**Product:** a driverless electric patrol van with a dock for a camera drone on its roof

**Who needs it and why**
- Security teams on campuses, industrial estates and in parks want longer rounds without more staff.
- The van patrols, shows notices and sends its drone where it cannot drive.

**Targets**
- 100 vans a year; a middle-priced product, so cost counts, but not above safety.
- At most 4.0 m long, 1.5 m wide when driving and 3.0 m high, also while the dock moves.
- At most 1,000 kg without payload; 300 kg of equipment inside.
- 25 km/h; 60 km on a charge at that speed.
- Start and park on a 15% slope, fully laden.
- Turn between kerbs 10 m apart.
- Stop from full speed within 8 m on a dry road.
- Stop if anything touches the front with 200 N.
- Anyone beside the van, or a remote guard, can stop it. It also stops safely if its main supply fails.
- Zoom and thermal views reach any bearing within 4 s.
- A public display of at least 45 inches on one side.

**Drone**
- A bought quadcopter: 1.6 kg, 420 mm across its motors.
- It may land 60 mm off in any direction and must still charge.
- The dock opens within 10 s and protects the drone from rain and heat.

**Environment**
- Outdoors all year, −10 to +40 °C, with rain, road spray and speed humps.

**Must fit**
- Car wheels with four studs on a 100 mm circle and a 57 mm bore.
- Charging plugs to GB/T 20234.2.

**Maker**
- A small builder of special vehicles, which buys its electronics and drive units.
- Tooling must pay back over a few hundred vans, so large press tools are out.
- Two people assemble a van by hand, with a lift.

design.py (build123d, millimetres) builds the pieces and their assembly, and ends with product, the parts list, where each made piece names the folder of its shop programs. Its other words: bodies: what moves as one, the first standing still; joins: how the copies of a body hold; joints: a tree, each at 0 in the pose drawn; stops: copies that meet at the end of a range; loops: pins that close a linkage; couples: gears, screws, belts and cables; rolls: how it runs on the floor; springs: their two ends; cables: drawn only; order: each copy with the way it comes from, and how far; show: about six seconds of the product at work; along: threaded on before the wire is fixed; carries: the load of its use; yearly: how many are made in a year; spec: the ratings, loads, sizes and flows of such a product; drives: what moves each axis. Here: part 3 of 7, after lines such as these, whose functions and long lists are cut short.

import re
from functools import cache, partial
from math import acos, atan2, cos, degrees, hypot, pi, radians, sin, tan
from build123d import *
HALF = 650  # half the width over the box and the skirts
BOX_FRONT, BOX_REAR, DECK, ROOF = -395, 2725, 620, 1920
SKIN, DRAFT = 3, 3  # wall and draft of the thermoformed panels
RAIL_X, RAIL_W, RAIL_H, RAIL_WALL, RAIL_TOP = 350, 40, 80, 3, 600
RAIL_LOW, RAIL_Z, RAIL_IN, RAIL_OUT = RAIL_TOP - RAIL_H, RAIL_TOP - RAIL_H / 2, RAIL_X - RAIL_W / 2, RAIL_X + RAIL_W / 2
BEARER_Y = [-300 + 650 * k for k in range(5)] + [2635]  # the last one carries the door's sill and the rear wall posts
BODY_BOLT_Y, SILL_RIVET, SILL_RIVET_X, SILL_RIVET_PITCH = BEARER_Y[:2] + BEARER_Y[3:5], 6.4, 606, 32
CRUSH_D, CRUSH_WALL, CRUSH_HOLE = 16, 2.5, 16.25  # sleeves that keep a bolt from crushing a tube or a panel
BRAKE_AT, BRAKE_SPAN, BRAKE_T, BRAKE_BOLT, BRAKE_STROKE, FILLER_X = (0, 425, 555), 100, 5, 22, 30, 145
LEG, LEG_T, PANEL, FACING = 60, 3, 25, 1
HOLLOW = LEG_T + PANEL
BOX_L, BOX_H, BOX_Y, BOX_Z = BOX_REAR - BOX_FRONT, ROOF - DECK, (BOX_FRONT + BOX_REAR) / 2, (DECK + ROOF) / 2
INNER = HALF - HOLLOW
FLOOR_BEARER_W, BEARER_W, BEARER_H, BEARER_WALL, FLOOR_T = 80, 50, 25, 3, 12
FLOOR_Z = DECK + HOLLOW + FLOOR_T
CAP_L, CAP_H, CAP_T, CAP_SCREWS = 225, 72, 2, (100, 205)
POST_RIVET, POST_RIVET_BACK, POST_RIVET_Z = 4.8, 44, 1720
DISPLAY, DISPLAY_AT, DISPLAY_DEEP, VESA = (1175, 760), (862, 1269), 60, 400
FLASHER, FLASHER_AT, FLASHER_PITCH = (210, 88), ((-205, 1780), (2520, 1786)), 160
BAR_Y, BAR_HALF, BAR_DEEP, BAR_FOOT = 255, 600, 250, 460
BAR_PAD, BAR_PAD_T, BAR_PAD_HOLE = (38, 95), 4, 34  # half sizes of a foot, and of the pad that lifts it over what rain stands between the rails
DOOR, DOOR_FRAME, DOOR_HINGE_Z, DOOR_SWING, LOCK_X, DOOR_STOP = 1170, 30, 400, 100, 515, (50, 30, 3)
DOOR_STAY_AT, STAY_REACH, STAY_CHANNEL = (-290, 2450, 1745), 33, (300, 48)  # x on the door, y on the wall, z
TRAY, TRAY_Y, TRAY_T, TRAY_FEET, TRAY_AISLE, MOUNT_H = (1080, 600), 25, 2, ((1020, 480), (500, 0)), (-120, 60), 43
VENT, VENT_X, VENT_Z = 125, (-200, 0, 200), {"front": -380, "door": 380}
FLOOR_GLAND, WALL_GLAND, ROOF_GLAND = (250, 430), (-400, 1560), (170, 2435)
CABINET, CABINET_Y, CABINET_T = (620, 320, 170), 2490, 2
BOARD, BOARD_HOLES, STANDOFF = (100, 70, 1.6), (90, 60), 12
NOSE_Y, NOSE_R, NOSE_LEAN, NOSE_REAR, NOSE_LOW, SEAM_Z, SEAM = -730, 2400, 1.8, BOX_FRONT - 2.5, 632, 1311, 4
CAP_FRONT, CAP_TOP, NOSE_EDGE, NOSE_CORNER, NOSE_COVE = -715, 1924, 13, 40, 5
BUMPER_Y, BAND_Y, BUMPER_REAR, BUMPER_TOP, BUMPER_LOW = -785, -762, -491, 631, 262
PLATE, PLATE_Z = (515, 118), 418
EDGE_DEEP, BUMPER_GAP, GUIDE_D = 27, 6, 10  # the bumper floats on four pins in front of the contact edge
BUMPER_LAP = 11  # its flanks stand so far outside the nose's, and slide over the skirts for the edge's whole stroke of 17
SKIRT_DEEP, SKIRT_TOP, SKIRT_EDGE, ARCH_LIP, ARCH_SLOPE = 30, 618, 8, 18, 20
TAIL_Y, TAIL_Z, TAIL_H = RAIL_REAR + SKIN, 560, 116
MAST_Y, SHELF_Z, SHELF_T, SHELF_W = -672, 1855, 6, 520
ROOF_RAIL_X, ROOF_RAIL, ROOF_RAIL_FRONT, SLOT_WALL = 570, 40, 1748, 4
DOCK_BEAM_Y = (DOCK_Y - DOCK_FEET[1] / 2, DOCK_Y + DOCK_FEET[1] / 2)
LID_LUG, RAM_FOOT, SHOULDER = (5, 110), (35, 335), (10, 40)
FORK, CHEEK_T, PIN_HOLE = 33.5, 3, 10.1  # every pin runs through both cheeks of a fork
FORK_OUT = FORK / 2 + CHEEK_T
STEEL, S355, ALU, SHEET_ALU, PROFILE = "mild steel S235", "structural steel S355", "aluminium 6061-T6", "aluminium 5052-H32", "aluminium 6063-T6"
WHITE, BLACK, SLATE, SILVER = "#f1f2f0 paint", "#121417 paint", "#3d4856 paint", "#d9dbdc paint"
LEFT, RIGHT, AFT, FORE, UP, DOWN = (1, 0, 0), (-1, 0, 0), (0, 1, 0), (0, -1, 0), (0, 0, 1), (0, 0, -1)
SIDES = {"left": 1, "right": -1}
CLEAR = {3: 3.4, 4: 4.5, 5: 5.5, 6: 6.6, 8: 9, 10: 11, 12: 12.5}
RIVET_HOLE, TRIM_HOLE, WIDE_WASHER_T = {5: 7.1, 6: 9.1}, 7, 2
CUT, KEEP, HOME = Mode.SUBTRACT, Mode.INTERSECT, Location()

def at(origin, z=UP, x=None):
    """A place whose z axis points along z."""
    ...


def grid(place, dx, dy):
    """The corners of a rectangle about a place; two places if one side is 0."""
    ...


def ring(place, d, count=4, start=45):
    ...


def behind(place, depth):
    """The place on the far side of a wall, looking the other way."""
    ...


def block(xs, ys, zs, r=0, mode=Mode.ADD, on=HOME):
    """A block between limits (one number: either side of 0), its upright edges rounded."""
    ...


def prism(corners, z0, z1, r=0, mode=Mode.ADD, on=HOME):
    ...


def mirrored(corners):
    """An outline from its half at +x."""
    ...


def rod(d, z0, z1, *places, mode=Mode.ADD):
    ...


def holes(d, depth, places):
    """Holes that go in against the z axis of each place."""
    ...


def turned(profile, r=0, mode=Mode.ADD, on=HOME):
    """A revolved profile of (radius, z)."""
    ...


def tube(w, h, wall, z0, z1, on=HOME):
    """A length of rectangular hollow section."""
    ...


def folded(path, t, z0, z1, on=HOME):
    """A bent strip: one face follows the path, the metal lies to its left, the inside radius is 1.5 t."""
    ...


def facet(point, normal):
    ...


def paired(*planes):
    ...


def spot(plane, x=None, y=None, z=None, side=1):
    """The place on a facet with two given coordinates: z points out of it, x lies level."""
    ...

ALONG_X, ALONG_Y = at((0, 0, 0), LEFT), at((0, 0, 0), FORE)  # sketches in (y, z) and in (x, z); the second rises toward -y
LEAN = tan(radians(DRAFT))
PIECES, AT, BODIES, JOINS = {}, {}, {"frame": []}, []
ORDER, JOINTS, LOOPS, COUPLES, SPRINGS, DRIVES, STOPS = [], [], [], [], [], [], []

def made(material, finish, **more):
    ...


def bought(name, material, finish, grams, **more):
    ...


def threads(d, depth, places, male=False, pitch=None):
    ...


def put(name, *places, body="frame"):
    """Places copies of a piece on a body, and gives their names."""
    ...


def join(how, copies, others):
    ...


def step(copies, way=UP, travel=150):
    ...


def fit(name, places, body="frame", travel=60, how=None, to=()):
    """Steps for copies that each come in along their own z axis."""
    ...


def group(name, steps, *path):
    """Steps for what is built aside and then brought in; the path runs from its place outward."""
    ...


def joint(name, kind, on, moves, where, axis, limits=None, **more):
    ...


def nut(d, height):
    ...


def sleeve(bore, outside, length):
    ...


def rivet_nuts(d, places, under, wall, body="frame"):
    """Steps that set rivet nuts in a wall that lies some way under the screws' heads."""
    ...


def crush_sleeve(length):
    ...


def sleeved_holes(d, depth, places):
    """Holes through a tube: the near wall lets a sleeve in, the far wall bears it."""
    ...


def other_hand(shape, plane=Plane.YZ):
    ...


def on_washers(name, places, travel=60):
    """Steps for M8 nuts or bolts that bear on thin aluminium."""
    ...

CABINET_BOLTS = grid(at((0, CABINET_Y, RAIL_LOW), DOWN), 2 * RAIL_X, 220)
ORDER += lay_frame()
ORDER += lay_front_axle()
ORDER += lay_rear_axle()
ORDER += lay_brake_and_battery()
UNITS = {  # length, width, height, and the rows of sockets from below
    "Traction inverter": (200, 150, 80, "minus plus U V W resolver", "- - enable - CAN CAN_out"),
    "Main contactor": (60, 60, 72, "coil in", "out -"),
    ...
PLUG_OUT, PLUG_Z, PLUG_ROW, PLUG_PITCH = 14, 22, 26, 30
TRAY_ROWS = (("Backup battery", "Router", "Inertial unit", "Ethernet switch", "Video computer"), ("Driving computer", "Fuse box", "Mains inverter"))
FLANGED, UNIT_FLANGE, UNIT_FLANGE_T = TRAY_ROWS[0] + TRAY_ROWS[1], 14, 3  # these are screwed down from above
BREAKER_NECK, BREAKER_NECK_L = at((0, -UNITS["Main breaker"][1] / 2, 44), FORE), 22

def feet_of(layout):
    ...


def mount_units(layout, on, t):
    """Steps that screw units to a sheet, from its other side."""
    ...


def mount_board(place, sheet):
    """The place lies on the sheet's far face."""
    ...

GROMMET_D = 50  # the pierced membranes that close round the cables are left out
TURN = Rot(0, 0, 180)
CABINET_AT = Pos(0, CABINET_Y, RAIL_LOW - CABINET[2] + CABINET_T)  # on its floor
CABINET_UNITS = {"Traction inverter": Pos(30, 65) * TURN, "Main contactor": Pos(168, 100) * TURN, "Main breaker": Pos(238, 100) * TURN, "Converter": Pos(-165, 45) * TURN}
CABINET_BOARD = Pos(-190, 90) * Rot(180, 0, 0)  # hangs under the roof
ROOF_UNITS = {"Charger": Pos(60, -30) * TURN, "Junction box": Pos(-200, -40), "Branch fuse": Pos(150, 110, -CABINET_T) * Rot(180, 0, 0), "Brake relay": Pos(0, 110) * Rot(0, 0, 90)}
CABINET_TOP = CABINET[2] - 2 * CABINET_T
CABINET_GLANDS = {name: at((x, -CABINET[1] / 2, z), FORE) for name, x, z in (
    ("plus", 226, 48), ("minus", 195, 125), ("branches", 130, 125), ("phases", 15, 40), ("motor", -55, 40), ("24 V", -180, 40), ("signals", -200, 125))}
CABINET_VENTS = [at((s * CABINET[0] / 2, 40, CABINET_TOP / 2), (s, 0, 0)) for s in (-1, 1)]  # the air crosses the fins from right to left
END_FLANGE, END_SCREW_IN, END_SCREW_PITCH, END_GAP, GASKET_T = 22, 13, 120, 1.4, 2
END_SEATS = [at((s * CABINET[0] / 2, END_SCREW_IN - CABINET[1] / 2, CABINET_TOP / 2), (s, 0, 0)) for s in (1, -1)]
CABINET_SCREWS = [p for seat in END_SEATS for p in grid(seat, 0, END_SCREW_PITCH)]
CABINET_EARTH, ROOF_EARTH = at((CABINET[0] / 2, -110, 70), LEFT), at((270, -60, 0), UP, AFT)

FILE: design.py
def cabinet_end(grommets):
    x, y, t = CABINET[0] / 2 - CABINET_T - END_GAP, CABINET[1] / 2, CABINET_T
    with BuildPart() as part:
        folded(mirrored([(-x, END_FLANGE - y), (-x, -y)]), t, 3.5, CABINET_TOP - 3.5)
        holes(3.4, 2 * t + END_GAP, CABINET_SCREWS)
        holes(GROMMET_D, t, grommets)
    return part.part


HANDLE_AT = CABINET_UNITS["Main breaker"] * BREAKER_NECK
HANDLE_GROMMET = at((HANDLE_AT.position.X, CABINET[1] / 2, HANDLE_AT.position.Z), AFT)


@made(STEEL, BLACK)
def make_cabinet_door():
    return cabinet_end([TURN * HANDLE_GROMMET])


@made(STEEL, BLACK)
def make_gland_plate():
    return cabinet_end(list(CABINET_GLANDS.values()))


@made(STEEL, BLACK)
def make_cabinet_roof():
    with BuildPart() as part:
        block(RAIL_OUT, CABINET[1] / 2, (-CABINET_T, 0), 5)
        holes(CLEAR[5], CABINET_T, [p * Pos(0, 0, CABINET_T) for p in feet_of(ROOF_UNITS)])
        holes(4.2, CABINET_T, grid(CABINET_BOARD * Pos(0, 0, CABINET_T), *BOARD_HOLES))
        holes(CLEAR[6], CABINET_T, [Pos(p.position.X, p.position.Y - CABINET_Y) for p in CABINET_BOLTS])
    return part.part


@bought("self-adhesive EPDM foam strip 12 x 5, 610 long", "foam", "black rubber", 6)
def make_cabinet_seal():
    with BuildPart() as part:
        block(CABINET[0] / 2 - 5, 6, (0, 5))
    return part.part


@made("foam", "black rubber")
def make_flange_gasket():
    """Closed-cell EPDM. It seals an upright edge of the door or the gland plate, from the floor's strip to the roof's."""
    with BuildPart() as part:
        block((-END_SCREW_IN, END_FLANGE - END_SCREW_IN), CABINET_TOP / 2 - 2, (-GASKET_T, 0))
        holes(CLEAR[4], GASKET_T, grid(HOME, 0, END_SCREW_PITCH))
    return part.part


def vent(depth, wall):
    """A louvred frame with two claws that snap behind a wall"""
    half = VENT / 2 - 0.3
    with BuildPart() as part:
        block(74, 74, (0, 6), 4)
        block(half, half, (-depth, 0), 3)
        block(half - 1.6, half - 1.6, (-depth, 3), 2, CUT)
        prism(mirrored([(half, -wall - 5), (half + 1, -wall)]), -15, 15, on=ALONG_Y)
        block(half - 1.6, 16, (-depth, 0), mode=CUT)
        block(half + 1, 16, (-0.5, 0), mode=CUT)
        for slit in grid(HOME, 0, 32):
            block(half + 1, 1, (-22, 0), mode=CUT, on=slit)
        with GridLocations(0, 11, 1, 10):
            Box(VENT - 14, 7, 14, mode=CUT)
    return part.part


def filter_fan(wall):
    with BuildPart() as part:
        add(vent(50, wall))
        rod(44, -40, 3)
        with Locations(*[p * Rot(35, 0, 0) for p in ring(Pos(0, 0, -26), 76, 7)]):
            Box(38, 22, 1.5)
        with Locations((0, 0, -49)), GridLocations(0, 9, 1, 13):
            Box(VENT - 2, 2, 2)  # finger guard
    return part.part


@bought("snap-in filter fan 24 V 12 W, 100 m3/h, cut-out 125 x 125 in 2 mm sheet, IP55", "ABS", "black plastic", 520)
def make_cabinet_fan():
    """Carries the 530 W that inverter and converter lose at rated load out of the cabinet with a rise of about 23 K."""
    return filter_fan(CABINET_T)


@bought("snap-in outlet filter, cut-out 125 x 125 in 2 mm sheet, IP55", "ABS", "black plastic", 150)
def make_cabinet_filter():
    return vent(32, CABINET_T)


@bought("earthing weld stud M6 x 12 with a 14 mm flange", "steel", "zinc steel", 6, threads=threads(6, 12, [Pos(0, 0, 15)], male=True))
def make_earth_stud():
    with BuildPart() as part:
        rod(14, 0, 3)
        rod(6, 3, 15)
    return part.part


@bought("ring lug M6 for 16 mm2", "copper", "zinc steel", 6)
def make_earth_lug():
    with BuildPart() as part:
        block((-6, 12), 6, (0, 1.5), 2)
        rod(7, 11, 24, at((0, 0, 3.5), LEFT))
        holes(6.4, 1.5, [Pos(0, 0, 1.5)])
    return part.part


def earth_point(place, metal):
    return fit("Earth stud", [place], how="weld", to=metal) + fit("Earth lug", [place * Pos(0, 0, 3)]) + fit("Lock nut M6", [place * Pos(0, 0, 4.5)])


def lay_cabinet():
    shell, top = put("Cabinet body", CABINET_AT), Pos(0, CABINET_Y, RAIL_LOW)
    steps, handle = step(shell) + earth_point(CABINET_AT * CABINET_EARTH, shell) + mount_units(CABINET_UNITS, CABINET_AT, CABINET_T), CABINET_AT * HANDLE_AT
    next(s for s in steps if s["put"] == ["Main breaker-1"])["put"] += put("Breaker handle", handle, body="breaker handle")
    joint("main switch", "hinge", "frame", "breaker handle", handle.position, AFT, holds_by=["Main breaker-1", "Breaker handle-1"])
    for name, place in zip(("Cabinet fan", "Cabinet filter"), CABINET_VENTS):
        steps += fit(name, [CABINET_AT * place], how="snap", to=shell)
    steps += fit("Cabinet seal", grid(CABINET_AT, 0, CABINET[1] - 12), how="glue", to=shell)
    steps += step(join("glue", put("Flange gasket", *[CABINET_AT * turn * p * Pos(0, 0, -CABINET_T) for turn in (HOME, TURN) for p in END_SEATS]), shell), UP, 200)
    steps += step(plate := put("Gland plate", CABINET_AT), FORE) + fit("Grommet", [CABINET_AT * p for p in CABINET_GLANDS.values()], how="snap", to=plate)
    door = put("Cabinet door", CABINET_AT * TURN)
    steps += group("cabinet door", step(door) + fit("Grommet", [CABINET_AT * HANDLE_GROMMET], how="snap", to=door), (0, 150, 0))
    steps += fit("Cabinet screw", [CABINET_AT * turn * p for turn in (HOME, TURN) for p in CABINET_SCREWS])
    roof = put("Cabinet roof", top)
    seals = fit("Cabinet seal", grid(behind(top, CABINET_T), 0, CABINET[1] - 12), how="glue", to=roof)
    steps += group("cabinet roof", step(roof) + earth_point(top * ROOF_EARTH, roof) + mount_board(top * CABINET_BOARD, roof) + seals + mount_units(ROOF_UNITS, top, CABINET_T), (0, 0, 100))
    ready = rivet_nuts(6, CABINET_BOLTS[2:], 0, ["Rail-1"]) + rivet_nuts(6, CABINET_BOLTS[:2], 0, ["Rail-2"]) + earth_point(at((RAIL_OUT, CABINET_Y, RAIL_Z), LEFT, FORE), ["Rail-1"])
    return ready + group("cabinet", steps, (0, 0, -300)) + fit("Screw M6x20", [p * Pos(0, 0, 2 * CABINET_T) for p in CABINET_BOLTS])


ORDER += lay_cabinet()

# ======== Box: sandwich panels bonded into extruded edge profiles ========
PANEL_L, PANEL_H, PANEL_W = BOX_L - 2 * HOLLOW - 1, BOX_H - 2 * HOLLOW - 1, 2 * INNER - 1
ROOF_SKIN, CEILING = ROOF - LEG_T, ROOF - HOLLOW
ROOF_BEARER_Y, SLEEVE_Z = (BAR_Y, *DOCK_BEAM_Y), CEILING - BEARER_H + BEARER_WALL
BAR_LEAD, DOCK_LEAD, DOCK_STOP_LEAD = (0, BAR_Y + 60), *[(ROOF_GLAND[0], ROOF_GLAND[1] + s * 55) for s in (1, -1)]
ANTENNAS, RADIO_ANTENNAS = [(-300, -150), (-300, 1900)], [(-500, -50), (-100, -50)]
STRAP, STRAP_HALF, STRAP_FOOT = 40, DISPLAY[1] / 2 + 65, (80, 100)
DOOR_PANEL = DOOR - 2 * DOOR_FRAME - 1
SHELF_BACK = BOX_FRONT + LEG_T
SHELF_BOLTS = grid(at((0, SHELF_BACK - SHELF_T, 1675), FORE), 140, 200)


def panel_sketch(which, core):
    """A panel about its middle; a side wall lies in (y, z), the others in (x, y) or (x, z)."""
    size = {"roof": (PANEL_W, PANEL_L), "front": (PANEL_W, PANEL_H), "door": (DOOR_PANEL, DOOR_PANEL)}.get(which, (PANEL_L, PANEL_H))
    bores = {
        "roof": [(s * x, y - BOX_Y, CRUSH_HOLE) for x, y in zip((BAR_FOOT, ROOF_RAIL_X, ROOF_RAIL_X), ROOF_BEARER_Y) for s in (1, -1)]
        + [(x, y - BOX_Y, 16) for x, y in (*ANTENNAS, *RADIO_ANTENNAS, BAR_LEAD, DOCK_LEAD, DOCK_STOP_LEAD)] + [(ROOF_GLAND[0], ROOF_GLAND[1] - BOX_Y, GROMMET_D)],
        "front": [(WALL_GLAND[0], WALL_GLAND[1] - BOX_Z, GROMMET_D)] + [(p.position.X, p.position.Z - BOX_Z, CLEAR[8]) for p in SHELF_BOLTS],
        "door": [(LOCK_X, 0, 22.5)],
    }.get(which, [(y - BOX_Y + k * FLASHER_PITCH / 2, z - BOX_Z, CLEAR[5] if k else 16) for y, z in FLASHER_AT for k in (-1, 0, 1)]
          + [(s * (BOX_L / 2 - POST_RIVET_BACK), POST_RIVET_Z - BOX_Z, POST_RIVET + 0.2) for s in (1, -1)])
    with BuildSketch() as sketch:
        Rectangle(*size)
        for u, v, d in bores:
            with Locations((u, v)):
                Circle(max(d, CRUSH_HOLE if core else 0) / 2, mode=CUT)
        if which in VENT_Z:
            with Locations(*[(x, VENT_Z[which]) for x in VENT_X]):
                RectangleRounded(VENT + 4 * core, VENT + 4 * core, 2, mode=CUT)
        if which == "left":
            with Locations((DISPLAY_AT[0] - BOX_Y, DISPLAY_AT[1] - BOX_Z)):
                RectangleRounded(DISPLAY[0] - 40, DISPLAY[1] - 40, 10, mode=CUT)
    return sketch.sketch


def layer(which, core=False):
    with BuildPart() as part:
        extrude(panel_sketch(which, core), PANEL - 2 * FACING if core else FACING)
    return part.part


@made(SHEET_ALU, "#fbfbf4 paint")
def make_left_skin():
    return layer("left")


@made("foam", "#e8dfb8 plastic")
def make_left_core():
    return layer("left", core=True)


@made(SHEET_ALU, "#fbfbf4 paint")
def make_right_skin():
    return layer("right")


@made("foam", "#e8dfb8 plastic")
def make_right_core():
    return layer("right", core=True)


@made(SHEET_ALU, "#fbfbf4 paint")
def make_roof_skin():
    return layer("roof")


@made("foam", "#e8dfb8 plastic")
def make_roof_core():
    return layer("roof", core=True)


@made(SHEET_ALU, "#fbfbf4 paint")
def make_front_skin():
    return layer("front")


@made("foam", "#e8dfb8 plastic")
def make_front_core():
    return layer("front", core=True)


@made(SHEET_ALU, "#fbfbf4 paint")
def make_door_skin():
    return layer("door")


@made("foam", "#e8dfb8 plastic")
def make_door_core():
    return layer("door", core=True)


def sandwich(which, place, way, body="frame", sleeves=()):
    """Steps that bond a panel and bring it in; and its two skins, the one at the place first."""
    skins = put(f"{which.capitalize()} skin", place, place * Pos(0, 0, PANEL - FACING), body=body)
    core = join("glue", put(f"{which.capitalize()} core", place * Pos(0, 0, FACING), body=body), skins)
    up = Plane(place).z_dir
    inserts = step(sleeves, up) if sleeves else []
    return group(f"{which} panel", step(skins[:1]) + step(core, up) + inserts + step(skins[1:], up), Vector(way) * 200), skins


def edge_profile(length, screws=()):
    """The outer corner lies on the z axis; the legs run toward +x and +y."""
    with BuildPart() as part:
        prism([(0, 0, 4), (LEG, 0), (LEG, LEG_T), (HOLLOW, LEG_T), (HOLLOW, HOLLOW), (LEG_T, HOLLOW), (LEG_T, LEG), (0, LEG)], -length / 2, length / 2)
        block((LEG_T, HOLLOW - LEG_T), (LEG_T, HOLLOW - LEG_T), length / 2, 2, CUT)
        if screws:
            holes(3.8, LEG_T, screws)
    return part.part


def corner_post(up, screws=()):
    """Its z axis points up (1) or down (-1) in the van."""
    with BuildPart() as part:
        add(edge_profile(BOX_H - LEG, screws))
        holes(POST_RIVET + 0.2, LEG_T, [at((0, POST_RIVET_BACK, up * (POST_RIVET_Z - BOX_Z + LEG / 2)), RIGHT)])
    return part.part


@made(PROFILE, SILVER)
def make_corner_post():
    return corner_post(1)


@made(PROFILE, SILVER)
def make_mirrored_corner_post():
    return corner_post(-1)


@made(PROFILE, SILVER)
def make_bottom_rail():
    """For the left side; its leg is bonded and riveted under the floor bearers."""
    with BuildPart() as part:
        add(edge_profile(BOX_L - 2 * LEG))
        holes(SILL_RIVET + 0.2, LEG_T, [p for y in BEARER_Y for p in grid(at((HALF - SILL_RIVET_X, 0, y - BOX_Y), FORE), 0, SILL_RIVET_PITCH)])
    return part.part


@made(PROFILE, SILVER)
def make_mirrored_bottom_rail():
    return other_hand(make_bottom_rail(), Plane.XY)


def blind_rivet(d, grip):
    """As set."""
    r = d / 2 + 0.1
    with BuildPart() as part:
        turned([(0, 0.4 * d), (0.6 * d, 0.35 * d), (d, 0.1 * d), (d, 0), (r, 0), (r, -grip), (r + 1.5, -grip), (r + 1.5, -grip - 2), (r - 0.3, -grip - 5), (0, -grip - 5)])
    return part.part


@bought("structural blind rivet 6.4 x 14, stainless, grip 2 to 9.5, 8 kN", "stainless steel", "stainless steel", 6, set=True)
def make_sill_rivet():
    return blind_rivet(SILL_RIVET, LEG_T + BEARER_WALL)


@bought("sealed blind rivet 4.8 x 10, stainless, grip 3 to 5", "stainless steel", "stainless steel", 2, set=True)
def make_post_rivet():
    return blind_rivet(POST_RIVET, LEG_T + FACING)


@made(PROFILE, SILVER)
def make_top_rail():
    return edge_profile(BOX_L - 2 * LEG, [at((0, HOLLOW / 2, s * (BOX_L / 2 - d)), RIGHT) for s in (1, -1) for d in CAP_SCREWS])


@made(PROFILE, SILVER)
def make_end_rail():
    return edge_profile(2 * (HALF - LEG))


@made("PA12", "#e6e7e4 paint")
def make_corner_cap():
    """For the front left and rear right corners; the box's corner is the origin."""
    with BuildPart() as part:
        block((0.3 - LEG, CAP_T), (-CAP_T, CAP_L), (-CAP_H, CAP_T))
        corner = part.vertices().sort_by_distance((0, 0, 0))[0]
        fillet([e for e in part.edges() if corner in e.vertices()], 5)
        block((-CAP_H, 0), (LEG - 0.3, CAP_L), (-CAP_H, 0), mode=CUT)
        block((-CAP_H, 0), (0, CAP_L), (-CAP_H, 0.3 - LEG), mode=CUT)
        block((-CAP_H, -CAP_T), (CAP_T, CAP_L), (-CAP_H, -CAP_T), mode=CUT)
        holes(CLEAR[5], CAP_T, [at((CAP_T, d, -HOLLOW / 2), LEFT) for d in CAP_SCREWS])
    return part.part


@made("PA12", "#e6e7e4 paint")
def make_mirrored_corner_cap():
    return other_hand(make_corner_cap())


def bearer(width, d, spans):
    with BuildPart() as part:
        tube(width, BEARER_H, BEARER_WALL, 0.5 - INNER, INNER - 0.5, ALONG_X)
        sleeved_holes(d, BEARER_H, [p for span in spans for p in grid(Pos(0, 0, BEARER_H / 2), span, 0)])
    return part.part


@made(PROFILE, "aluminium")
def make_floor_bearer():
    with BuildPart() as part:
        add(bearer(FLOOR_BEARER_W, CLEAR[10], [2 * RAIL_X]))
        holes(SILL_RIVET + 0.2, BEARER_WALL, grid(at((0, 0, -BEARER_H / 2), DOWN), 2 * SILL_RIVET_X, SILL_RIVET_PITCH))
    return part.part


@made(PROFILE, "aluminium")
def make_roof_bearer():
    return bearer(BEARER_W, CLEAR[8], [2 * BAR_FOOT, 2 * ROOF_RAIL_X])


@made(PROFILE, "aluminium")
def make_wall_post():
    with BuildPart() as part:
        tube(BEARER_H, BEARER_W, BEARER_WALL, 0, CEILING - BEARER_H - FLOOR_Z)
    return part.part


@made("plywood", "dark brown paint")
def make_floor():
    with BuildPart() as part:
        block(PANEL_W / 2, PANEL_L / 2, (-FLOOR_T, 0))
        holes(CRUSH_HOLE, FLOOR_T, [Pos(s * RAIL_X, y - BOX_Y) for s in (1, -1) for y in BODY_BOLT_Y])
        holes(CLEAR[10], FLOOR_T, tray_feet(Pos(0, TRAY_Y - BOX_Y)))
        holes(GROMMET_D, FLOOR_T, grid(Pos(0, FLOOR_GLAND[1] - BOX_Y), 2 * FLOOR_GLAND[0], 0) + [Pos(FILLER_X, BRAKE_AT[1] - BOX_Y)])
    return part.part


@made(STEEL, "zinc steel")
def make_rail_sleeve():
    return crush_sleeve(RAIL_H - RAIL_WALL)


@made(STEEL, "zinc steel")
def make_bearer_sleeve():
    """Runs on through the plywood, so that a body bolt (30 N m, 15 kN) clamps metal only."""
    return crush_sleeve(BEARER_H - BEARER_WALL + FLOOR_T)


@made(PROFILE, "aluminium")
def make_wall_sleeve():
    """Its 137 mm2 back the skins under a shelf bolt's 10 kN with 73 MPa."""
    return sleeve(CLEAR[8], CRUSH_D, PANEL - 2 * FACING)


@made(PROFILE, "aluminium")
def make_roof_sleeve():
    return crush_sleeve(ROOF_SKIN + BAR_PAD_T - SLEEVE_Z)


@made(PROFILE, "aluminium")
def make_rack_sleeve():
    return crush_sleeve(ROOF_SKIN - SLEEVE_Z + 2 * ROOF_RAIL - SLOT_WALL)


@bought("rubber blanking plug for a 50 mm hole", "rubber", "black rubber", 22)
def make_floor_plug():
    """The brake fluid is filled through its hole"""
    with BuildPart() as part:
        rod(GROMMET_D + 12, 0, 3)
        rod(GROMMET_D + 1.5, -FLOOR_T, 0)
        rod(GROMMET_D - 8, -FLOOR_T, 0, mode=CUT)
    return part.part


@bought("snap-in filter fan 24 V 12 W, 100 m3/h, cut-out 125 x 125, IP54", "ABS", "light grey plastic", 520)
def make_filter_fan():
    """Each of the three moves 69 m3/h through its two filters: the 700 W of computers, display and fans leave the box with a rise of 10 K."""
    return filter_fan(FACING)


@bought("snap-in outlet filter, cut-out 125 x 125, IP54", "ABS", "light grey plastic", 150)
def make_outlet_filter():
    return vent(32, FACING)


@bought("rubber body mount 40 x 23 with steel sleeve, for M10", "rubber", "black rubber", 45)
def make_body_pad():
    return sleeve(CLEAR[10], RAIL_W, DECK + LEG_T - RAIL_TOP)


@bought("rubber buffer mount 40 x 43 M10, two tapped holes", "rubber", "black rubber", 110, threads=threads(10, 14, [Pos(0, 0, MOUNT_H), at((0, 0, 0), DOWN)]))
def make_isolator():
    with BuildPart() as part:
        turned([(0, 0), (20, 0), (20, 4), (17, MOUNT_H / 2, 30), (20, MOUNT_H - 4), (20, MOUNT_H), (0, MOUNT_H)])
        holes(10, 14, [Pos(0, 0, MOUNT_H), at((0, 0, 0), DOWN)])
    return part.part


TRAY_AT = Pos(0, TRAY_Y, FLOOR_Z + MOUNT_H + TRAY_T)


def tray_row(names, edge, turn):
    """Units side by side, 5 apart, with their sockets toward the aisle."""
    lengths = [UNITS[name][0] + 2 * UNIT_FLANGE + 5 for name in names]
    return {name: Pos(sum(lengths[:k]) + (lengths[k] - sum(lengths)) / 2, edge) * turn * Pos(0, -UNITS[name][1] / 2) for k, name in enumerate(names)}


def tray_feet(middle):
    return [p for span in TRAY_FEET for p in grid(middle, *span)]


TRAY_UNITS = tray_row(TRAY_ROWS[0], TRAY_AISLE[0], HOME) | tray_row(TRAY_ROWS[1], TRAY_AISLE[1], TURN)
TRAY_EARTH = TRAY_AT * at((490, 0, 0), UP, RIGHT)


@made(STEEL, BLACK)
def make_computer_tray():
    y = TRAY[1] / 2
    with BuildPart() as part:
        folded(mirrored([(y, -30), (y, 0)]), TRAY_T, -TRAY[0] / 2, TRAY[0] / 2, ALONG_X)
        holes(RIVET_HOLE[5], UNIT_FLANGE_T + TRAY_T, feet_of(TRAY_UNITS))
        holes(CLEAR[10], TRAY_T, tray_feet(HOME))
    return part.part


SCREEN = "outdoor display 52 inch, 300 W, IP65, VESA 400"
DISPLAY_SOCKET = at((0, -288, -DISPLAY_DEEP - PLUG_OUT), DOWN)
DISPLAY_BACK = grid(at((0, 0, -DISPLAY_DEEP), DOWN), VESA, VESA)  # VESA 400 x 400, M8


@bought(SCREEN, "aluminium", "#2b2b2c paint", 29000, threads=threads(8, 14, DISPLAY_BACK))
def make_display_case():
    x, y = DISPLAY[0] / 2, DISPLAY[1] / 2
    with BuildPart() as part:
        block(x, y, (0, 16), 4)
        chamfer(part.edges().group_by(Axis.Z)[-1], 2)
        block(x - 22, y - 22, (-DISPLAY_DEEP, 0), 10)
        block(x - 28, y - 26, (8, 16), mode=CUT)
        add(make_display_gasket(), mode=CUT)
        block(30, 12, (-PLUG_OUT, 0), on=DISPLAY_SOCKET)
        holes(8, 14, DISPLAY_BACK)
    return part.part


@bought(SCREEN, "foam", "black rubber", 20)
def make_display_gasket():
    with BuildPart() as part:
        block(DISPLAY[0] / 2 - 5, DISPLAY[1] / 2 - 5, (-0.8, 2), 4)
        block(DISPLAY[0] / 2 - 15, DISPLAY[1] / 2 - 15, 3, 4, CUT)
    return part.part


@bought(SCREEN, "glass", "#0b2a4a plastic", 8000)
def make_display_glass():
    with BuildPart() as part:
        block(DISPLAY[0] / 2 - 30, DISPLAY[1] / 2 - 28, (8, 12))
    return part.part


@made(PROFILE, "aluminium")
def make_display_strap():
    """Two of them bridge the opening from inside; the screws clamp the wall between their feet and the bezel"""
    with BuildPart() as part:
        tube(STRAP, STRAP, 3, -STRAP_HALF, STRAP_HALF, ALONG_Y)
        holes(CLEAR[8], 3, grid(at((0, 0, -STRAP / 2), DOWN), 0, VESA))
        holes(18, 3, grid(Pos(0, 0, STRAP / 2), 0, VESA))
    return part.part


@made(PROFILE, "aluminium")
def make_strap_foot():
    with BuildPart() as part:
        tube(STRAP_FOOT[0], DISPLAY_DEEP - PANEL, 3, -STRAP_FOOT[1] / 2, STRAP_FOOT[1] / 2, ALONG_X)
    return part.part


FLASH = "red-blue LED flasher 12 V 10 W, surface mount"
FLASHER_FEET = grid(at((0, 0, 0), DOWN), FLASHER_PITCH, 0)


@bought(FLASH, "ABS", "#d8d6cf plastic", 260, threads=threads(5, 10, FLASHER_FEET))
def make_flasher_base():
    with BuildPart() as part:
        block(FLASHER[0] / 2, (-FLASHER[1] / 2 - 6, FLASHER[1] / 2), (0, 16), 12)
        block(45, (-FLASHER[1] / 2 - 15, 0), (0, 12), 6)
        holes(5, 10, FLASHER_FEET)
    return part.part


def flasher_lens():
    with BuildPart() as part:
        block(FLASHER[0] / 4 - 4, FLASHER[1] / 2 - 6, (16, 30), 7)
        fillet(part.edges().group_by(Axis.Z)[-1], 4)
        with Locations((0, 0, 30)), GridLocations(20, 20, 4, 3):  # a lens over each LED
            Cylinder(7, 2)
    return part.part


@bought(FLASH, "PC", "#e01414 plastic", 60)
def make_red_flasher():
    return flasher_lens()


@bought(FLASH, "PC", "#0c1a5c plastic", 60)
def make_blue_flasher():
    return flasher_lens()


LIGHT_BAR = "LED light bar 1200 mm with siren, 12 V 120 W"
BAR_FEET = grid(at((0, 0, 0), DOWN), 2 * BAR_FOOT, 0)
BAR_MIDDLE, BAR_TIERS, BAR_Z = 105, (54, 94, 166), ROOF_SKIN + BAR_PAD_T
LENS_SCREWS, SIREN_SCREWS = (grid(at((x, 0, BAR_TIERS[0]), DOWN), pitch, 0) for x, pitch in ((270, 220), (0, 120)))


@bought(LIGHT_BAR, "aluminium", BLACK, 4200, threads=threads(8, 16, BAR_FEET))
def make_light_bar_base():
    with BuildPart() as part:
        block(BAR_HALF - 85, 85, (BAR_TIERS[0] - 16, BAR_TIERS[0]), 20)
        for foot in grid(HOME, 2 * BAR_FOOT, 0):
            block(*BAR_PAD, (0, 10), 12, on=foot)
            block(22, 60, (10, BAR_TIERS[0] - 16), 8, on=foot)
        holes(8, 16, BAR_FEET)
        rod(CLEAR[5], 0, 16, *SIREN_SCREWS, *[turn * p for turn in (HOME, TURN) for p in LENS_SCREWS], mode=CUT)
    return part.part


@made(SHEET_ALU, BLACK)
def make_bar_pad():
    """Bedded on the roof in polyurethane sealant"""
    with BuildPart() as part:
        block(*BAR_PAD, (0, BAR_PAD_T), 12)
        holes(BAR_PAD_HOLE, BAR_PAD_T, [Pos(0, 0, BAR_PAD_T)])
    return part.part


@bought("EPDM sealing washer 16 x 28 x 5", "rubber EPDM", "black rubber", 2.5)
def make_bar_seal():
    """Lies round the sleeve in the pad's hole; the foot squeezes it from 5 to 4 against the roof"""
    return sleeve(CRUSH_D, 28, 5)


def bar_lens():
    y = BAR_DEEP / 2
    with BuildPart() as part:
        prism([(BAR_MIDDLE, -y), (BAR_HALF, -y, 60), (BAR_HALF, y, 60), (BAR_MIDDLE, y)], *BAR_TIERS[1:])
        fillet([e for k in (0, -1) for e in part.edges().group_by(Axis.Z)[k] if e.center().X > BAR_MIDDLE + 1], 28)
        prism([(BAR_MIDDLE, 22 - y), (BAR_HALF - 60, 22 - y, 45), (BAR_HALF - 60, y - 22, 45), (BAR_MIDDLE, y - 22)], BAR_TIERS[0], BAR_TIERS[1] + 10)
        fillet([e for e in part.edges().group_by(Axis.Z)[0] if e.center().X > BAR_MIDDLE + 1], 12)
        holes(5, 12, LENS_SCREWS)
    return part.part


@bought(LIGHT_BAR, "PC", "#c8101c plastic", 2600, threads=threads(5, 12, LENS_SCREWS))
def make_red_bar_lens():
    return bar_lens()


@bought(LIGHT_BAR, "PC", "#12258c plastic", 2600, threads=threads(5, 12, LENS_SCREWS))
def make_blue_bar_lens():
    return bar_lens()


@bought(LIGHT_BAR, "aluminium", "aluminium", 2800, threads=threads(5, 12, SIREN_SCREWS))
def make_siren():
    low, waist, top = BAR_TIERS
    with BuildPart() as part:
        block(BAR_DEEP / 2 - 8, (low, top + 2), BAR_MIDDLE, 24, on=ALONG_X)
        for k in range(-3, 4):
            block(BAR_DEEP / 2, (waist - 10, top + 10), (31 * k - 8, 31 * k + 8), 28, on=ALONG_X)
        holes(5, 12, SIREN_SCREWS)
    return part.part


@bought("satellite antenna with adhesive base, 5 V", "ASA", "white plastic", 160)
def make_antenna():
    with BuildPart() as part:
        turned([(0, 0), (50, 0), (48, 22, 14), (0, 26)])
    return part.part


@bought("wide-band antenna 400 to 3800 MHz with adhesive base", "ASA", "black plastic", 140)
def make_radio_antenna():
    """One serves the 5G link, one the wireless stop"""
    with BuildPart() as part:
        turned([(0, 0), (35, 0), (35, 8), (20, 14), (17, 75, 10), (0, 75)])
    return part.part


DOOR_AT = at((0, BOX_REAR, BOX_Z), FORE)  # on its outer face, z inward
DOOR_HINGE, LOCK = "stainless offset hinge 88 x 80", "quarter-turn cam lock M22 with key cylinder in its wing knob, detent and 8 mm square"
HINGE_SCREWS = [grid(Pos(x, 0, 5), 0, 50) for x in (-48, 18)]
HINGE_PLACES = [at((-DOOR / 2 - 2.5, BOX_REAR, BOX_Z + s * DOOR_HINGE_Z), AFT) for s in (1, -1)]

def door_frame(screws=()):
    """Mitred; the door's edge lies on the x axis, its middle toward +y."""
    deep, lip = PANEL + 4.4, DOOR_FRAME + 15
    with BuildPart() as part:
        prism([(0, 0), (lip, 0), (lip, 2), (DOOR_FRAME, 2), (DOOR_FRAME, deep - 2), (lip, deep - 2), (lip, deep), (0, deep)], -DOOR / 2, DOOR / 2, on=ALONG_X)
        block((2, DOOR_FRAME - 2), (3, deep - 2), DOOR / 2, 1, CUT, ALONG_X)
        for plane in paired(facet((DOOR / 2, 0, 0), (1, 1, 0))):
            split(bisect_by=plane, keep=Keep.BOTTOM)
        if screws:
            holes(3.8, 3, screws)
    return part.part


@made(PROFILE, SILVER)
def make_door_frame():
    return door_frame()


@made(PROFILE, SILVER)
def make_hinge_stile():
    place = DOOR_AT * Rot(0, 0, 270) * Pos(0, -DOOR / 2)
    return door_frame([place.inverse() * hinge * p * Pos(0, 0, -5) for hinge in HINGE_PLACES for p in HINGE_SCREWS[1]])


@made(PROFILE, SILVER)
def make_hinge_post():
    return corner_post(-1, [AT["Hinge post"][0].inverse() * hinge * p * Pos(0, 0, -5) for hinge in HINGE_PLACES for p in HINGE_SCREWS[0]])


HINGE_PIN = at((0, 0, 7), FORE)


@bought(DOOR_HINGE, "stainless steel", "stainless steel", 220)
def make_fixed_leaf():
    with BuildPart() as part:
        block((-58, -8), 40, (0, 5), 4)
        for ends in ((-40, -20.2), (20.2, 40)):
            rod(14, *ends, HINGE_PIN)
            block((-10, 0), ends, (0, 5))
        rod(6, -40, 40, HINGE_PIN)
        holes(CLEAR[5], 5, HINGE_SCREWS[0])
    return part.part


@bought(DOOR_HINGE, "stainless steel", "stainless steel", 120)
def make_door_leaf():
    with BuildPart() as part:
        block((8, 30), 32, (0, 5), 4)
        block((0, 10), 20, (0, 5))
        rod(14, -20, 20, HINGE_PIN)
        rod(6.1, -20, 20, HINGE_PIN, mode=CUT)
        holes(CLEAR[5], 5, HINGE_SCREWS[1])
    return part.part


@bought(LOCK, "zinc", "chrome", 90, threads=threads(22, 12, [Pos(0, 0, 33.2)], male=True))
def make_lock_barrel():
    with BuildPart() as part:
        turned([(6.05, -2), (14, -2), (15, 2), (11, 2), (11, 33.2), (6.05, 33.2)])
    return part.part


@bought(LOCK, "steel", "zinc steel", 40, threads=threads(6, 12, [Pos(0, 0, 37.4)]))
def make_lock_spindle():
    """The knob turns only with the key in its cylinder."""
    with BuildPart() as part:
        turned([(0, -8), (10, -8), (10, -2.1), (6, -2.1), (6, 34.6), (0, 34.6)])
        block(22, 4, (-26, -8), 3)
        rod(20, -28, -8)
        block(1.2, 4.5, (-28, -6), mode=CUT)  # keyway
        block(4, 4, (34.6, 37.4))
        holes(6, 12, [Pos(0, 0, 37.4)])
    return part.part


@bought("lock cam 80 x 20 x 3", "steel", "zinc steel", 40)
def make_lock_cam():
    with BuildPart() as part:
        block((-12, 80), 10, (0, 3), 8)
        block(4.05, 4.05, (0, 3), mode=CUT)
    return part.part


@bought("panel nut M22 x 1.5", "brass", "nickel", 10, threads=threads(22, 5, [Pos(0, 0, 5)]))
def make_panel_nut():
    return nut(22, 5)


DOOR_STOP_AT, SWITCH_SEAT = Pos(INNER, BOX_REAR - PANEL - 6.4, BOX_Z) * TURN, at((14, DOOR_STOP[2], 0), AFT)
SWITCH_FEET, SWITCH_PLUG = grid(at((0, 0, 0), DOWN), 0, 40), at((20, 0, 32), UP)


@bought("inductive safety switch 24 V, two channels, range 4 mm, with M12 plug", "zinc", "#e8c21a plastic", 110, threads=threads(4, 8, SWITCH_FEET))
def make_door_switch():
    """Senses the lock's cam behind the door stop: the stop loop is closed only with the door shut and locked."""
    with BuildPart() as part:
        block(9, 27, (0, 22), 2)
        block((0, 36), 14, (6, 22), 2)
        rod(12, -10, 0, SWITCH_PLUG)
        holes(4, 8, SWITCH_FEET)
    return part.part


@made(PROFILE, "aluminium")
def make_door_stop():
    with BuildPart() as part:
        wide, high, t = DOOR_STOP
        prism([(0, 0), (wide, 0), (wide, t), (t, t), (t, high), (0, high)], -500, 500)
        holes(CLEAR[4], t, [SWITCH_SEAT * p * Pos(0, 0, t) for p in SWITCH_FEET])
    return part.part


@bought("self-adhesive EPDM foam strip 12 x 7, 1177 long", "foam", "black rubber", 15)
def make_door_seal():
    """Squeezed from 7 to 5 in the gap round the door."""
    with BuildPart() as part:
        block((-DOOR / 2, DOOR / 2 + 7), (-7, 0), (0.5, 12.5))
    return part.part


DOOR_STAY = "telescopic friction door stay, 900 closed, stroke 400, holds 300 N, end stop 2 kN"
DOOR_AXIS = (HINGE_PLACES[0] * HINGE_PIN).position
STAY_FROM, STAY_TO = Vector(INNER - STAY_REACH, *DOOR_STAY_AT[1:]), Vector(DOOR_STAY_AT[0], BOX_REAR - 2 - PANEL - STAY_REACH, DOOR_STAY_AT[2])
STAY_L = (STAY_TO - STAY_FROM).length
STAY_STROKE = (DOOR_AXIS + (STAY_TO - DOOR_AXIS).rotate(Axis.Z, DOOR_SWING) - STAY_FROM).length - STAY_L


def fork_eye(z):
    rod(22, 0.4 - FORK / 2, FORK / 2 - 0.4, at((0, 0, z), LEFT))
    rod(SHOULDER[0] + 0.06, -30, 30, at((0, 0, z), LEFT), mode=CUT)


def fork_pin(middle, body, away):
    """Steps for a shoulder screw through a fork; its nut, which comes from away, seats on the shoulder."""
    seat = middle * Pos(0, 0, FORK_OUT - SHOULDER[1])
    return fit("Shoulder screw", [seat], body) + [{"put": put("Lock nut M8", behind(seat, 0), body=body), "path": [list(Plane(seat).z_dir * -16), list(away)]}]


@bought(DOOR_STAY, "steel", "zinc steel", 420)
def make_stay_tube():
    with BuildPart() as part:
        rod(14, 0, 20)
        rod(22, 20, STAY_STROKE + 120)
        rod(18.2, 80, STAY_STROKE + 100, mode=CUT)
        rod(12.1, 80, STAY_STROKE + 120, mode=CUT)
        fork_eye(0)
    return part.part


@bought(DOOR_STAY, "steel", "zinc steel", 730)
def make_stay_rod():
    with BuildPart() as part:
        rod(18, 85, 100)
        rod(12, 100, STAY_L)
        fork_eye(STAY_L)
    return part.part


@made(SHEET_ALU, "aluminium")
def make_stay_channel():
    with BuildPart() as part:
        lip = STAY_CHANNEL[1] - STAY_REACH
        folded([(lip, FORK_OUT), (-STAY_REACH, FORK_OUT), (-STAY_REACH, -FORK_OUT), (lip, -FORK_OUT)], CHEEK_T, -STAY_CHANNEL[0] / 2, STAY_CHANNEL[0] / 2, ALONG_Y)
        holes(PIN_HOLE, 2 * FORK_OUT, [Pos(0, 0, FORK_OUT)])
    return part.part


def lay_door_stay(skin):
    line = (STAY_TO - STAY_FROM).normalized()
    steps = step(put("Stay tube", at(STAY_FROM, line, UP), body="door stay") + put("Stay rod", at(STAY_FROM, line, UP), body="door stay rod"))
    for pin, way, body, wall in ((STAY_FROM, RIGHT, "frame", ["Left skin-1"]), (STAY_TO, FORE, "door", skin)):
        steps += step(join("glue", put("Stay channel", at(pin, UP, way), body=body), wall), -Vector(way)) + fork_pin(Pos(pin), body, (0, 0, -100))
    joint("door stay eye", "hinge", "frame", "door stay", STAY_FROM, UP)
    joint("door stay stroke", "slide", "door stay", "door stay rod", STAY_FROM + line * (STAY_STROKE + 110), line)
    LOOPS.append({"between": ["door stay rod", "door"], "at": list(STAY_TO), "axis": list(UP)})
    return group("door stay", steps, (-100, 0, 0), (0, 600, 0))


def lay_door():
    steps, skins = sandwich("door", DOOR_AT * Pos(0, 0, 2), AFT, "door")
    for k in range(4):
        place = DOOR_AT * Rot(0, 0, 90 * k) * Pos(0, -DOOR / 2)
        stile = join("glue", put("Door frame" if k < 3 else "Hinge stile", place, body="door"), skins[:1])
        steps += step(stile, -Plane(place).y_dir) + step(join("glue", put("Door seal", place, body="door"), stile), -Plane(place).y_dir)
    lock = DOOR_AT * Pos(LOCK_X, 0)
    steps += step(put("Lock barrel", lock, body="door") + put("Lock spindle", lock, body="door lock"), AFT) + fit("Panel nut", [lock * Pos(0, 0, 2 + PANEL)], "door")
    steps += fit("Lock cam", [lock * Pos(0, 0, 34.6)], "door lock") + fit("Washer M6", [lock * Pos(0, 0, 37.6)], "door lock") + fit("Screw M6x10", [lock * Pos(0, 0, 39.2)], "door lock")
    steps += fit("Outlet filter", [behind(DOOR_AT * Pos(x, VENT_Z["door"], 2), 0) for x in VENT_X], "door", how="snap", to=skins[:1])
    steps += step(put("Fixed leaf", *HINGE_PLACES) + put("Door leaf", *HINGE_PLACES, body="door"), AFT)
    steps += fit("Panel screw", [h * p for h in HINGE_PLACES for p in HINGE_SCREWS[1]], "door")
    steps = group("door", steps, (-28, 1.5, 0), (0, 200, 0))
    steps[1]["turn"] = {"at": [INNER - DOOR_STOP[0], BOX_REAR - 34.5, BOX_Z], "axis": list(UP), "angle": -3}  # the cam hooks in first
    steps += fit("Panel screw", [h * p for h in HINGE_PLACES for p in HINGE_SCREWS[0]])
    joint("door", "hinge", "frame", "door", DOOR_AXIS, UP, [0, DOOR_SWING], after={"door lock": 90})
    joint("door lock", "hinge", "door", "door lock", (lock * Pos(0, 0, 15)).position, FORE, holds_by=["Lock barrel-1", "Lock spindle-1"])
    STOPS.append({"joint": "door", "at": DOOR_SWING, "between": ["Stay rod-1", "Stay tube-1"]})
    return lay_door_stay(skins[1:]) + steps


def edge(name, origin, x, y):
    """A profile with its legs toward x and y."""
    return put(name, at(origin, Vector(x).cross(Vector(y)), x))


def lay_box():
    ends = ((BOX_FRONT, 1), (BOX_REAR, -1))
    sills = [c for s in SIDES.values() for c in edge("Bottom rail" if s > 0 else "Mirrored bottom rail", (s * HALF, BOX_Y, DECK), (-s, 0, 0), UP)]
    bearers = join("glue", put("Floor bearer", *[Pos(0, y, DECK + LEG_T + BEARER_H / 2) for y in BEARER_Y]), sills)
    floor = join("glue", put("Floor", Pos(0, BOX_Y, FLOOR_Z)), bearers)
    bolts = [Pos(s * RAIL_X, y, FLOOR_Z) for s in (1, -1) for y in BODY_BOLT_Y]
    steps = step(sills) + step(bearers)
    for y, copy in zip(BEARER_Y, bearers):
        steps += fit("Sill rivet", grid(at((0, y, DECK), DOWN), 2 * SILL_RIVET_X, SILL_RIVET_PITCH), travel=20, how="stake", to=[copy])
    steps += fit("Bearer sleeve", [p * Pos(0, 0, BEARER_WALL - BEARER_H - FLOOR_T) for p in bolts]) + step(floor)
    steps += fit("Cable bushing", grid(Pos(0, FLOOR_GLAND[1], FLOOR_Z), 2 * FLOOR_GLAND[0], 0), how="glue", to=floor)
    feet = tray_feet(Pos(0, TRAY_Y, FLOOR_Z))
    steps += fit("Floor plug", [Pos(FILLER_X, BRAKE_AT[1], FLOOR_Z)], how="press", to=floor)
    steps += fit("Isolator", feet) + fit("Washer M10", [behind(p, FLOOR_T) for p in feet]) + fit("Bolt M10x25", [behind(p, FLOOR_T + 2) for p in feet])
    sheet, screws = put("Computer tray", TRAY_AT), [TRAY_AT * p for p in feet_of(TRAY_UNITS)]
    nuts = fit("Tray nut", [p * Pos(0, 0, -UNIT_FLANGE_T) for p in screws], travel=20, how="stake", to=sheet)
    steps += group("computer tray", step(sheet) + earth_point(TRAY_EARTH, sheet) + nuts, (0, 0, 200))
    steps += fit("Bolt M10x12", [p * Pos(0, 0, MOUNT_H + TRAY_T) for p in feet])
    steps += [s for name, place in TRAY_UNITS.items() for s in fit(name, [TRAY_AT * place], travel=200)] + fit("Screw M5x16", screws)

    walls, posts = {}, []
    for side, s in SIDES.items():
        panel, skins = sandwich(side, at((s * (INNER + PANEL / 2) - PANEL / 2, BOX_Y, BOX_Z), LEFT), UP)
        inner, outer = walls[side] = skins[::s]
        join("glue", [outer], [sills[s < 0]])
        uprights = join("glue", put("Wall post", *[Pos(s * (INNER - BEARER_H / 2), y, FLOOR_Z) for y in ROOF_BEARER_Y]), [inner])
        steps += panel + step(uprights, (-s, 0, 0), 50)
        posts.append(uprights)
    steps += step(join("glue", put("Door stop", DOOR_STOP_AT), walls["left"][:1]), AFT) + step(put("Door switch", switch := DOOR_STOP_AT * SWITCH_SEAT), RIGHT)
    steps += fit("Screw M4x8", [switch * p * Pos(0, 0, DOOR_STOP[2]) for p in SWITCH_FEET])
    sleeves = put("Wall sleeve", *[behind(p, SHELF_T + FACING) for p in SHELF_BOLTS])
    panel, front = sandwich("front", at((0, BOX_FRONT + HOLLOW, BOX_Z), FORE), FORE, sleeves=sleeves)
    steps += panel + fit("Cable bushing", [at((WALL_GLAND[0], BOX_FRONT + LEG_T, WALL_GLAND[1]), FORE)], how="glue", to=front[1:])
    steps += fit("Filter fan", [behind(at((0, BOX_FRONT + HOLLOW, BOX_Z), FORE) * Pos(x, VENT_Z["front"]), 0) for x in VENT_X], how="snap", to=front[:1])
    beams = put("Roof bearer", *[Pos(0, y, CEILING - BEARER_H / 2) for y in ROOF_BEARER_Y])
    JOINS.extend([beam, post, "glue"] for row in posts for beam, post in zip(beams, row))
    panel, roof = sandwich("roof", Pos(0, BOX_Y, CEILING), UP)
    steps += step(join("glue", beams, roof[:1])) + panel
    for y, inward in ends:
        corners = []
        for side, s in SIDES.items():
            name = "Corner post" if s != inward else "Mirrored corner post" if s > 0 else "Hinge post"
            corners += join("glue", edge(name, (s * HALF, y, BOX_Z - LEG / 2), (-s, 0, 0), (0, inward, 0)), walls[side][1:] + (front[1:] if inward > 0 else []))
        low = join("glue", edge("End rail", (0, y, DECK), (0, inward, 0), UP), front[1:] if inward > 0 else corners)
        high = join("glue", edge("End rail", (0, y, ROOF), (0, inward, 0), DOWN), roof[1:])
        steps += step(corners, (0, -inward, 0)) + step(low + high, (0, -inward, 0))
        for s, corner in zip(SIDES.values(), corners):
            steps += fit("Post rivet", [at((s * HALF, y + inward * POST_RIVET_BACK, POST_RIVET_Z), (s, 0, 0))], travel=20, how="stake", to=[corner])
    for side, s in SIDES.items():
        steps += step(join("glue", edge("Top rail", (s * HALF, BOX_Y, ROOF), (-s, 0, 0), DOWN), walls[side][1:] + roof[1:]))
        for y, inward in ends:
            steps += step(put("Corner cap" if s == inward else "Mirrored corner cap", Pos(s * HALF, y, ROOF) * Rot(0, 0, 90 - 90 * inward)))
        steps += fit("Panel screw", [at((s * (HALF + CAP_T), y + inward * d, ROOF - HOLLOW / 2), (s, 0, 0)) for y, inward in ends for d in CAP_SCREWS])
        for y, z in FLASHER_AT:
            place = at((s * (HALF - LEG_T), y, z), (s, 0, 0), (0, s, 0))
            red, blue = grid(place, FLASHER[0] / 2 - 6, 0)
            steps += step(put("Flasher base", place) + put("Red flasher", red) + put("Blue flasher", blue), (s, 0, 0))
            steps.append({"put": put("Screw M5x30", *[place * p * Pos(0, 0, PANEL) for p in FLASHER_FEET]), "path": [[-100 * s, 0, 0], [0, BOX_L, 0]]})
            steps += fit("Lead bushing", [behind(place, PANEL)], how="press", to=[f"{side.capitalize()} core-1"])
    steps += fit("Roof bushing", [Pos(*ROOF_GLAND, ROOF_SKIN)], how="glue", to=roof[1:]) + fit("Antenna", [Pos(x, y, ROOF_SKIN) for x, y in ANTENNAS], how="glue", to=roof[1:])
    steps += fit("Radio antenna", [Pos(x, y, ROOF_SKIN) for x, y in RADIO_ANTENNAS], how="glue", to=roof[1:])
    steps += fit("Lead bushing", [at((x, y, CEILING), DOWN) for x, y in ANTENNAS + RADIO_ANTENNAS], how="press", to=["Roof core-1"])

    screen = at((HALF - LEG_T, *DISPLAY_AT), LEFT)
    for k, place in enumerate(grid(behind(screen, DISPLAY_DEEP), VESA, 0), 1):
        strap = put("Display strap", place * Pos(0, 0, STRAP / 2))
        pads = join("weld", put("Strap foot", *grid(place * Pos(0, 0, (PANEL - DISPLAY_DEEP) / 2), 0, 2 * STRAP_HALF - STRAP_FOOT[0])), strap)  # TIG
        steps += group(f"display strap {k}", step(strap) + step(join("glue", pads, walls["left"][:1]), LEFT), (-100, 0, 0), (0, BOX_L, 0))
    steps += step(put("Display case", screen) + put("Display glass", screen) + put("Display gasket", screen), LEFT) + fit("Screw M8x16", [screen * p * Pos(0, 0, 3) for p in DISPLAY_BACK])
    bar, pads = Pos(0, BAR_Y, BAR_Z), grid(Pos(0, BAR_Y, ROOF_SKIN), 2 * BAR_FOOT, 0)
    lamps = step(put("Light bar base", bar) + put("Siren", bar) + put("Red bar lens", bar) + put("Blue bar lens", bar * TURN))
    lamps += fit("Screw M5x25", [bar * turn * p * Pos(0, 0, 16) for turn in (HOME, TURN) for p in LENS_SCREWS + SIREN_SCREWS[:1]])
    steps += fit("Lead bushing", [Pos(x, y, ROOF_SKIN) for x, y in (BAR_LEAD, DOCK_LEAD, DOCK_STOP_LEAD)], how="press", to=["Roof core-1"])
    steps += fit("Roof sleeve", grid(Pos(0, BAR_Y, SLEEVE_Z), 2 * BAR_FOOT, 0), how="glue", to=["Roof core-1"])
    steps += fit("Bar pad", pads, how="glue", to=roof[1:]) + fit("Bar seal", pads) + group("light bar", lamps, (0, 0, 150))
    steps += on_washers("Bolt M8x70", [bar * p * Pos(0, 0, BAR_PAD_T + PANEL + BEARER_H) for p in BAR_FEET], 80)

    sleeves = fit("Rail sleeve", [p * Pos(0, 0, RAIL_LOW + RAIL_WALL - FLOOR_Z) for p in bolts], travel=100)
    for k, s in enumerate(SIDES.values(), 1):
        sleeves += fit("Body pad", [Pos(s * RAIL_X, y, RAIL_TOP) for y in BEARER_Y if y not in BODY_BOLT_Y], how="glue", to=[f"Rail-{k}"])
    steps = sleeves + fit("Body pad", [p * Pos(0, 0, RAIL_TOP - FLOOR_Z) for p in bolts]) + group("box", steps, (0, 0, 300))
    for copies in (put("Body washer", *bolts), put("Bolt M10x160", *[p * Pos(0, 0, 2.5) for p in bolts])):
        steps.append({"put": copies, "path": [[0, 0, 400], [0, BOX_L, 0]]})
    return steps + fit("Lock nut M10", [behind(p, FLOOR_Z - RAIL_LOW) for p in bolts], travel=30)


ORDER += lay_box()

# ======== Nose, bumpers and skirts: thermoformed shells, drawn in the van's coordinates ========
FLANK = facet((HALF, NOSE_REAR, 0), (1, -LEAN, 0))
CHEEK = facet((640, -622, 0), (0.375, -1, 0))
BROW = facet((0, -718, 1712), (0, -0.58, 1))
SHOULDER_FACE = facet((490, -662, 1730), (0.5, -0.3, 1))
NOSE_SIDES = (FLANK, facet((640, -606, 1645), (1, -0.35, 0.55)), SHOULDER_FACE)
CAP_FACE = facet((0, CAP_FRONT, 0), FORE)
CAP_CHIN = facet((0, CAP_FRONT, 1786), (0, -1, -0.3))
CAP_SIDE = facet((375, -700, 0), (1, -0.66, 0))
CAP_ROOF = facet((0, NOSE_REAR, CAP_TOP), (0, -LEAN / 2, 1))
BRIM_SIDE = facet((432, -700, 0), (1, -0.5, 0))
BRIM_UNDER = facet((432, -700, 1888), (0.5, -0.3, -1))
SCOOP_BACK = facet((646, -440, 0), (0.48, -1, 0))
NOSE_AXIS = Pos(0, NOSE_Y, SEAM_Z) * Rot(-NOSE_LEAN, 0, 0) * Pos(0, NOSE_R)
VISOR = mirrored([(52, 1797), (92, 1822), (332, 1822), (328, 1862), (268, 1897)])
POCKET = [(-58, 48), (62, 48), (56, -14), (22, -48), (-58, -48)]
LAMP_FACE = facet((346, -725, 0), (0.39, -1, 0))
BAND_FACE, BUMPER_FACE = facet((0, BAND_Y, 0), FORE), facet((0, BUMPER_Y, 0), FORE)
BUMPER_PROW, BUMPER_CHEEK = facet((290, BUMPER_Y, 0), (0.32, -1, 0)), facet((480, -724, 0), (0.58, -1, 0))
BUMPER_FLANK, BUMPER_FLOOR = FLANK.offset(BUMPER_LAP), facet((0, BUMPER_REAR, BUMPER_LOW), (0, -LEAN, -1))
BUMPER_CHIN = facet((0, BUMPER_Y, 342), (0, -0.8, -1))
SKIRT_FACE, TAIL_FACE = facet((HALF, 0, 0), LEFT), facet((0, TAIL_Y, 0), AFT)
BUMPER_SCREWS = grid(spot(BUMPER_FACE, x=0, z=PLATE_Z), 340, 60)
STAY_SCREWS = [spot(BUMPER_FLANK, y=-528, z=RAIL_Z, side=s) for s in (1, -1)]
TAIL_SCREWS = grid(spot(TAIL_FACE, x=0, z=RAIL_Z), 300, 0)
TAIL_STOP, STOP_PEG = spot(TAIL_FACE, x=-405, z=TAIL_Z), Pos(0, 17)  # the peg holds the button against the twist that releases it
FLAP = [(2262, 538), (2448, 538), (2440, 352), (2306, 347)]

# What is screwed to a shell from behind has two screws and a cable hole between them.
SCREW_PITCH = {"Head lamp": 126, "Bumper camera": 44, "Contact edge": 440, "Corner lidar": 110, "Light sensor": 46, "Flank pod": 60, "Side sensor": 60, "Marker lamp": 36, "Tail lamp": 100}
CAP_FITTINGS = [("Light sensor", spot(CAP_CHIN, x=0, z=1757))] + [("Corner lidar", spot(CAP_SIDE, y=-600, z=1818, side=s)) for s in (1, -1)]
FLANK_PODS = [spot(FLANK, y=-516, z=1072, side=s) for s in (1, -1)]
SIDE_STOPS = [spot(FLANK, y=-490, z=880, side=s) for s in (1, -1)]
BUMPER_FITTINGS = [("Head lamp", spot(LAMP_FACE, x=x, z=576, side=s)) for s in (1, -1) for x in (405, 560)]
BUMPER_FITTINGS += [("Bumper camera", spot(BAND_FACE, x=0, z=580))]
EDGE_AT = spot(BUMPER_FACE.offset(-SKIN - EDGE_DEEP), x=0, z=PLATE_Z)
TAIL_FITTINGS = [("Tail lamp", spot(TAIL_FACE, x=520, z=TAIL_Z + 22, side=s)) for s in (1, -1)]
SONARS = {"front": [spot(BUMPER_CHEEK, x=x, z=400, side=s) for s in (1, -1) for x in (560,)], "rear": [spot(TAIL_FACE, x=520, z=TAIL_Z - 28, side=s) for s in (1, -1)]}
SKIRT_FITTINGS = {"front": [("Side sensor", -425, 542), ("Marker lamp", -222, 590)], "middle": [("Marker lamp", 345, 590)], "rear": []}
SKIRTS = {
    "front": [(BUMPER_REAR + BUMPER_GAP, SKIRT_TOP), (BUMPER_REAR + BUMPER_GAP, 282), (-285, 250, 35), (-272, 440, 200), (-190, 560, 150), (-85, SKIRT_TOP)],
    "middle": [(364, 188), (392, 420, 260), (290, 556, 150), (195, SKIRT_TOP), (1800, SKIRT_TOP), (1705, 552, 150), (1592, 420, 260), (1577, 188)],
    "rear": [(2020, SKIRT_TOP), (2165, 540, 200), (2262, 370, 150), (2232, 240, 20), (2535, 320, 30), (2562, 487, 30), (2690, 527, 15), (TAIL_Y, SKIRT_TOP)],
}
ARCHES = {"front": SKIRTS["front"][2:] + SKIRTS["middle"][3::-1], "rear": SKIRTS["middle"][:3:-1] + SKIRTS["rear"][:4]}
SKIRT_CLIP, SKIRT_REFLECTOR, HATCH_PULL, TAG_AT = (-223, 555), (2640, 578), (322, -75), (-428, 1085)


def fitting_feet(name):
    return grid(at((0, 0, 0), DOWN), SCREW_PITCH[name], 0)


def pierce(d, places):
    rod(d, -SKIN - 1, 1, *places, mode=CUT)


def pierce_for(fittings):
    pierce(CLEAR[4], [p for name, place in fittings for p in grid(place, SCREW_PITCH[name], 0)])
    pierce(12, [place for _, place in fittings])


def shell(skin, xs, ys, zs):
    """The wall between a skin and the tool inside it, trimmed to limits."""
    add(skin(0))
    add(skin(SKIN), mode=CUT)
    block(xs, ys, zs, mode=KEEP)


def nose_barrel(inset):
    with BuildPart() as part:
        rod(2 * (NOSE_R - inset), -900, 900, NOSE_AXIS)
    return part.part


def limit(way, value):
    """A plain facet that closes a body where it is trimmed or hidden."""
    return facet([abs(v) * value for v in way], way)
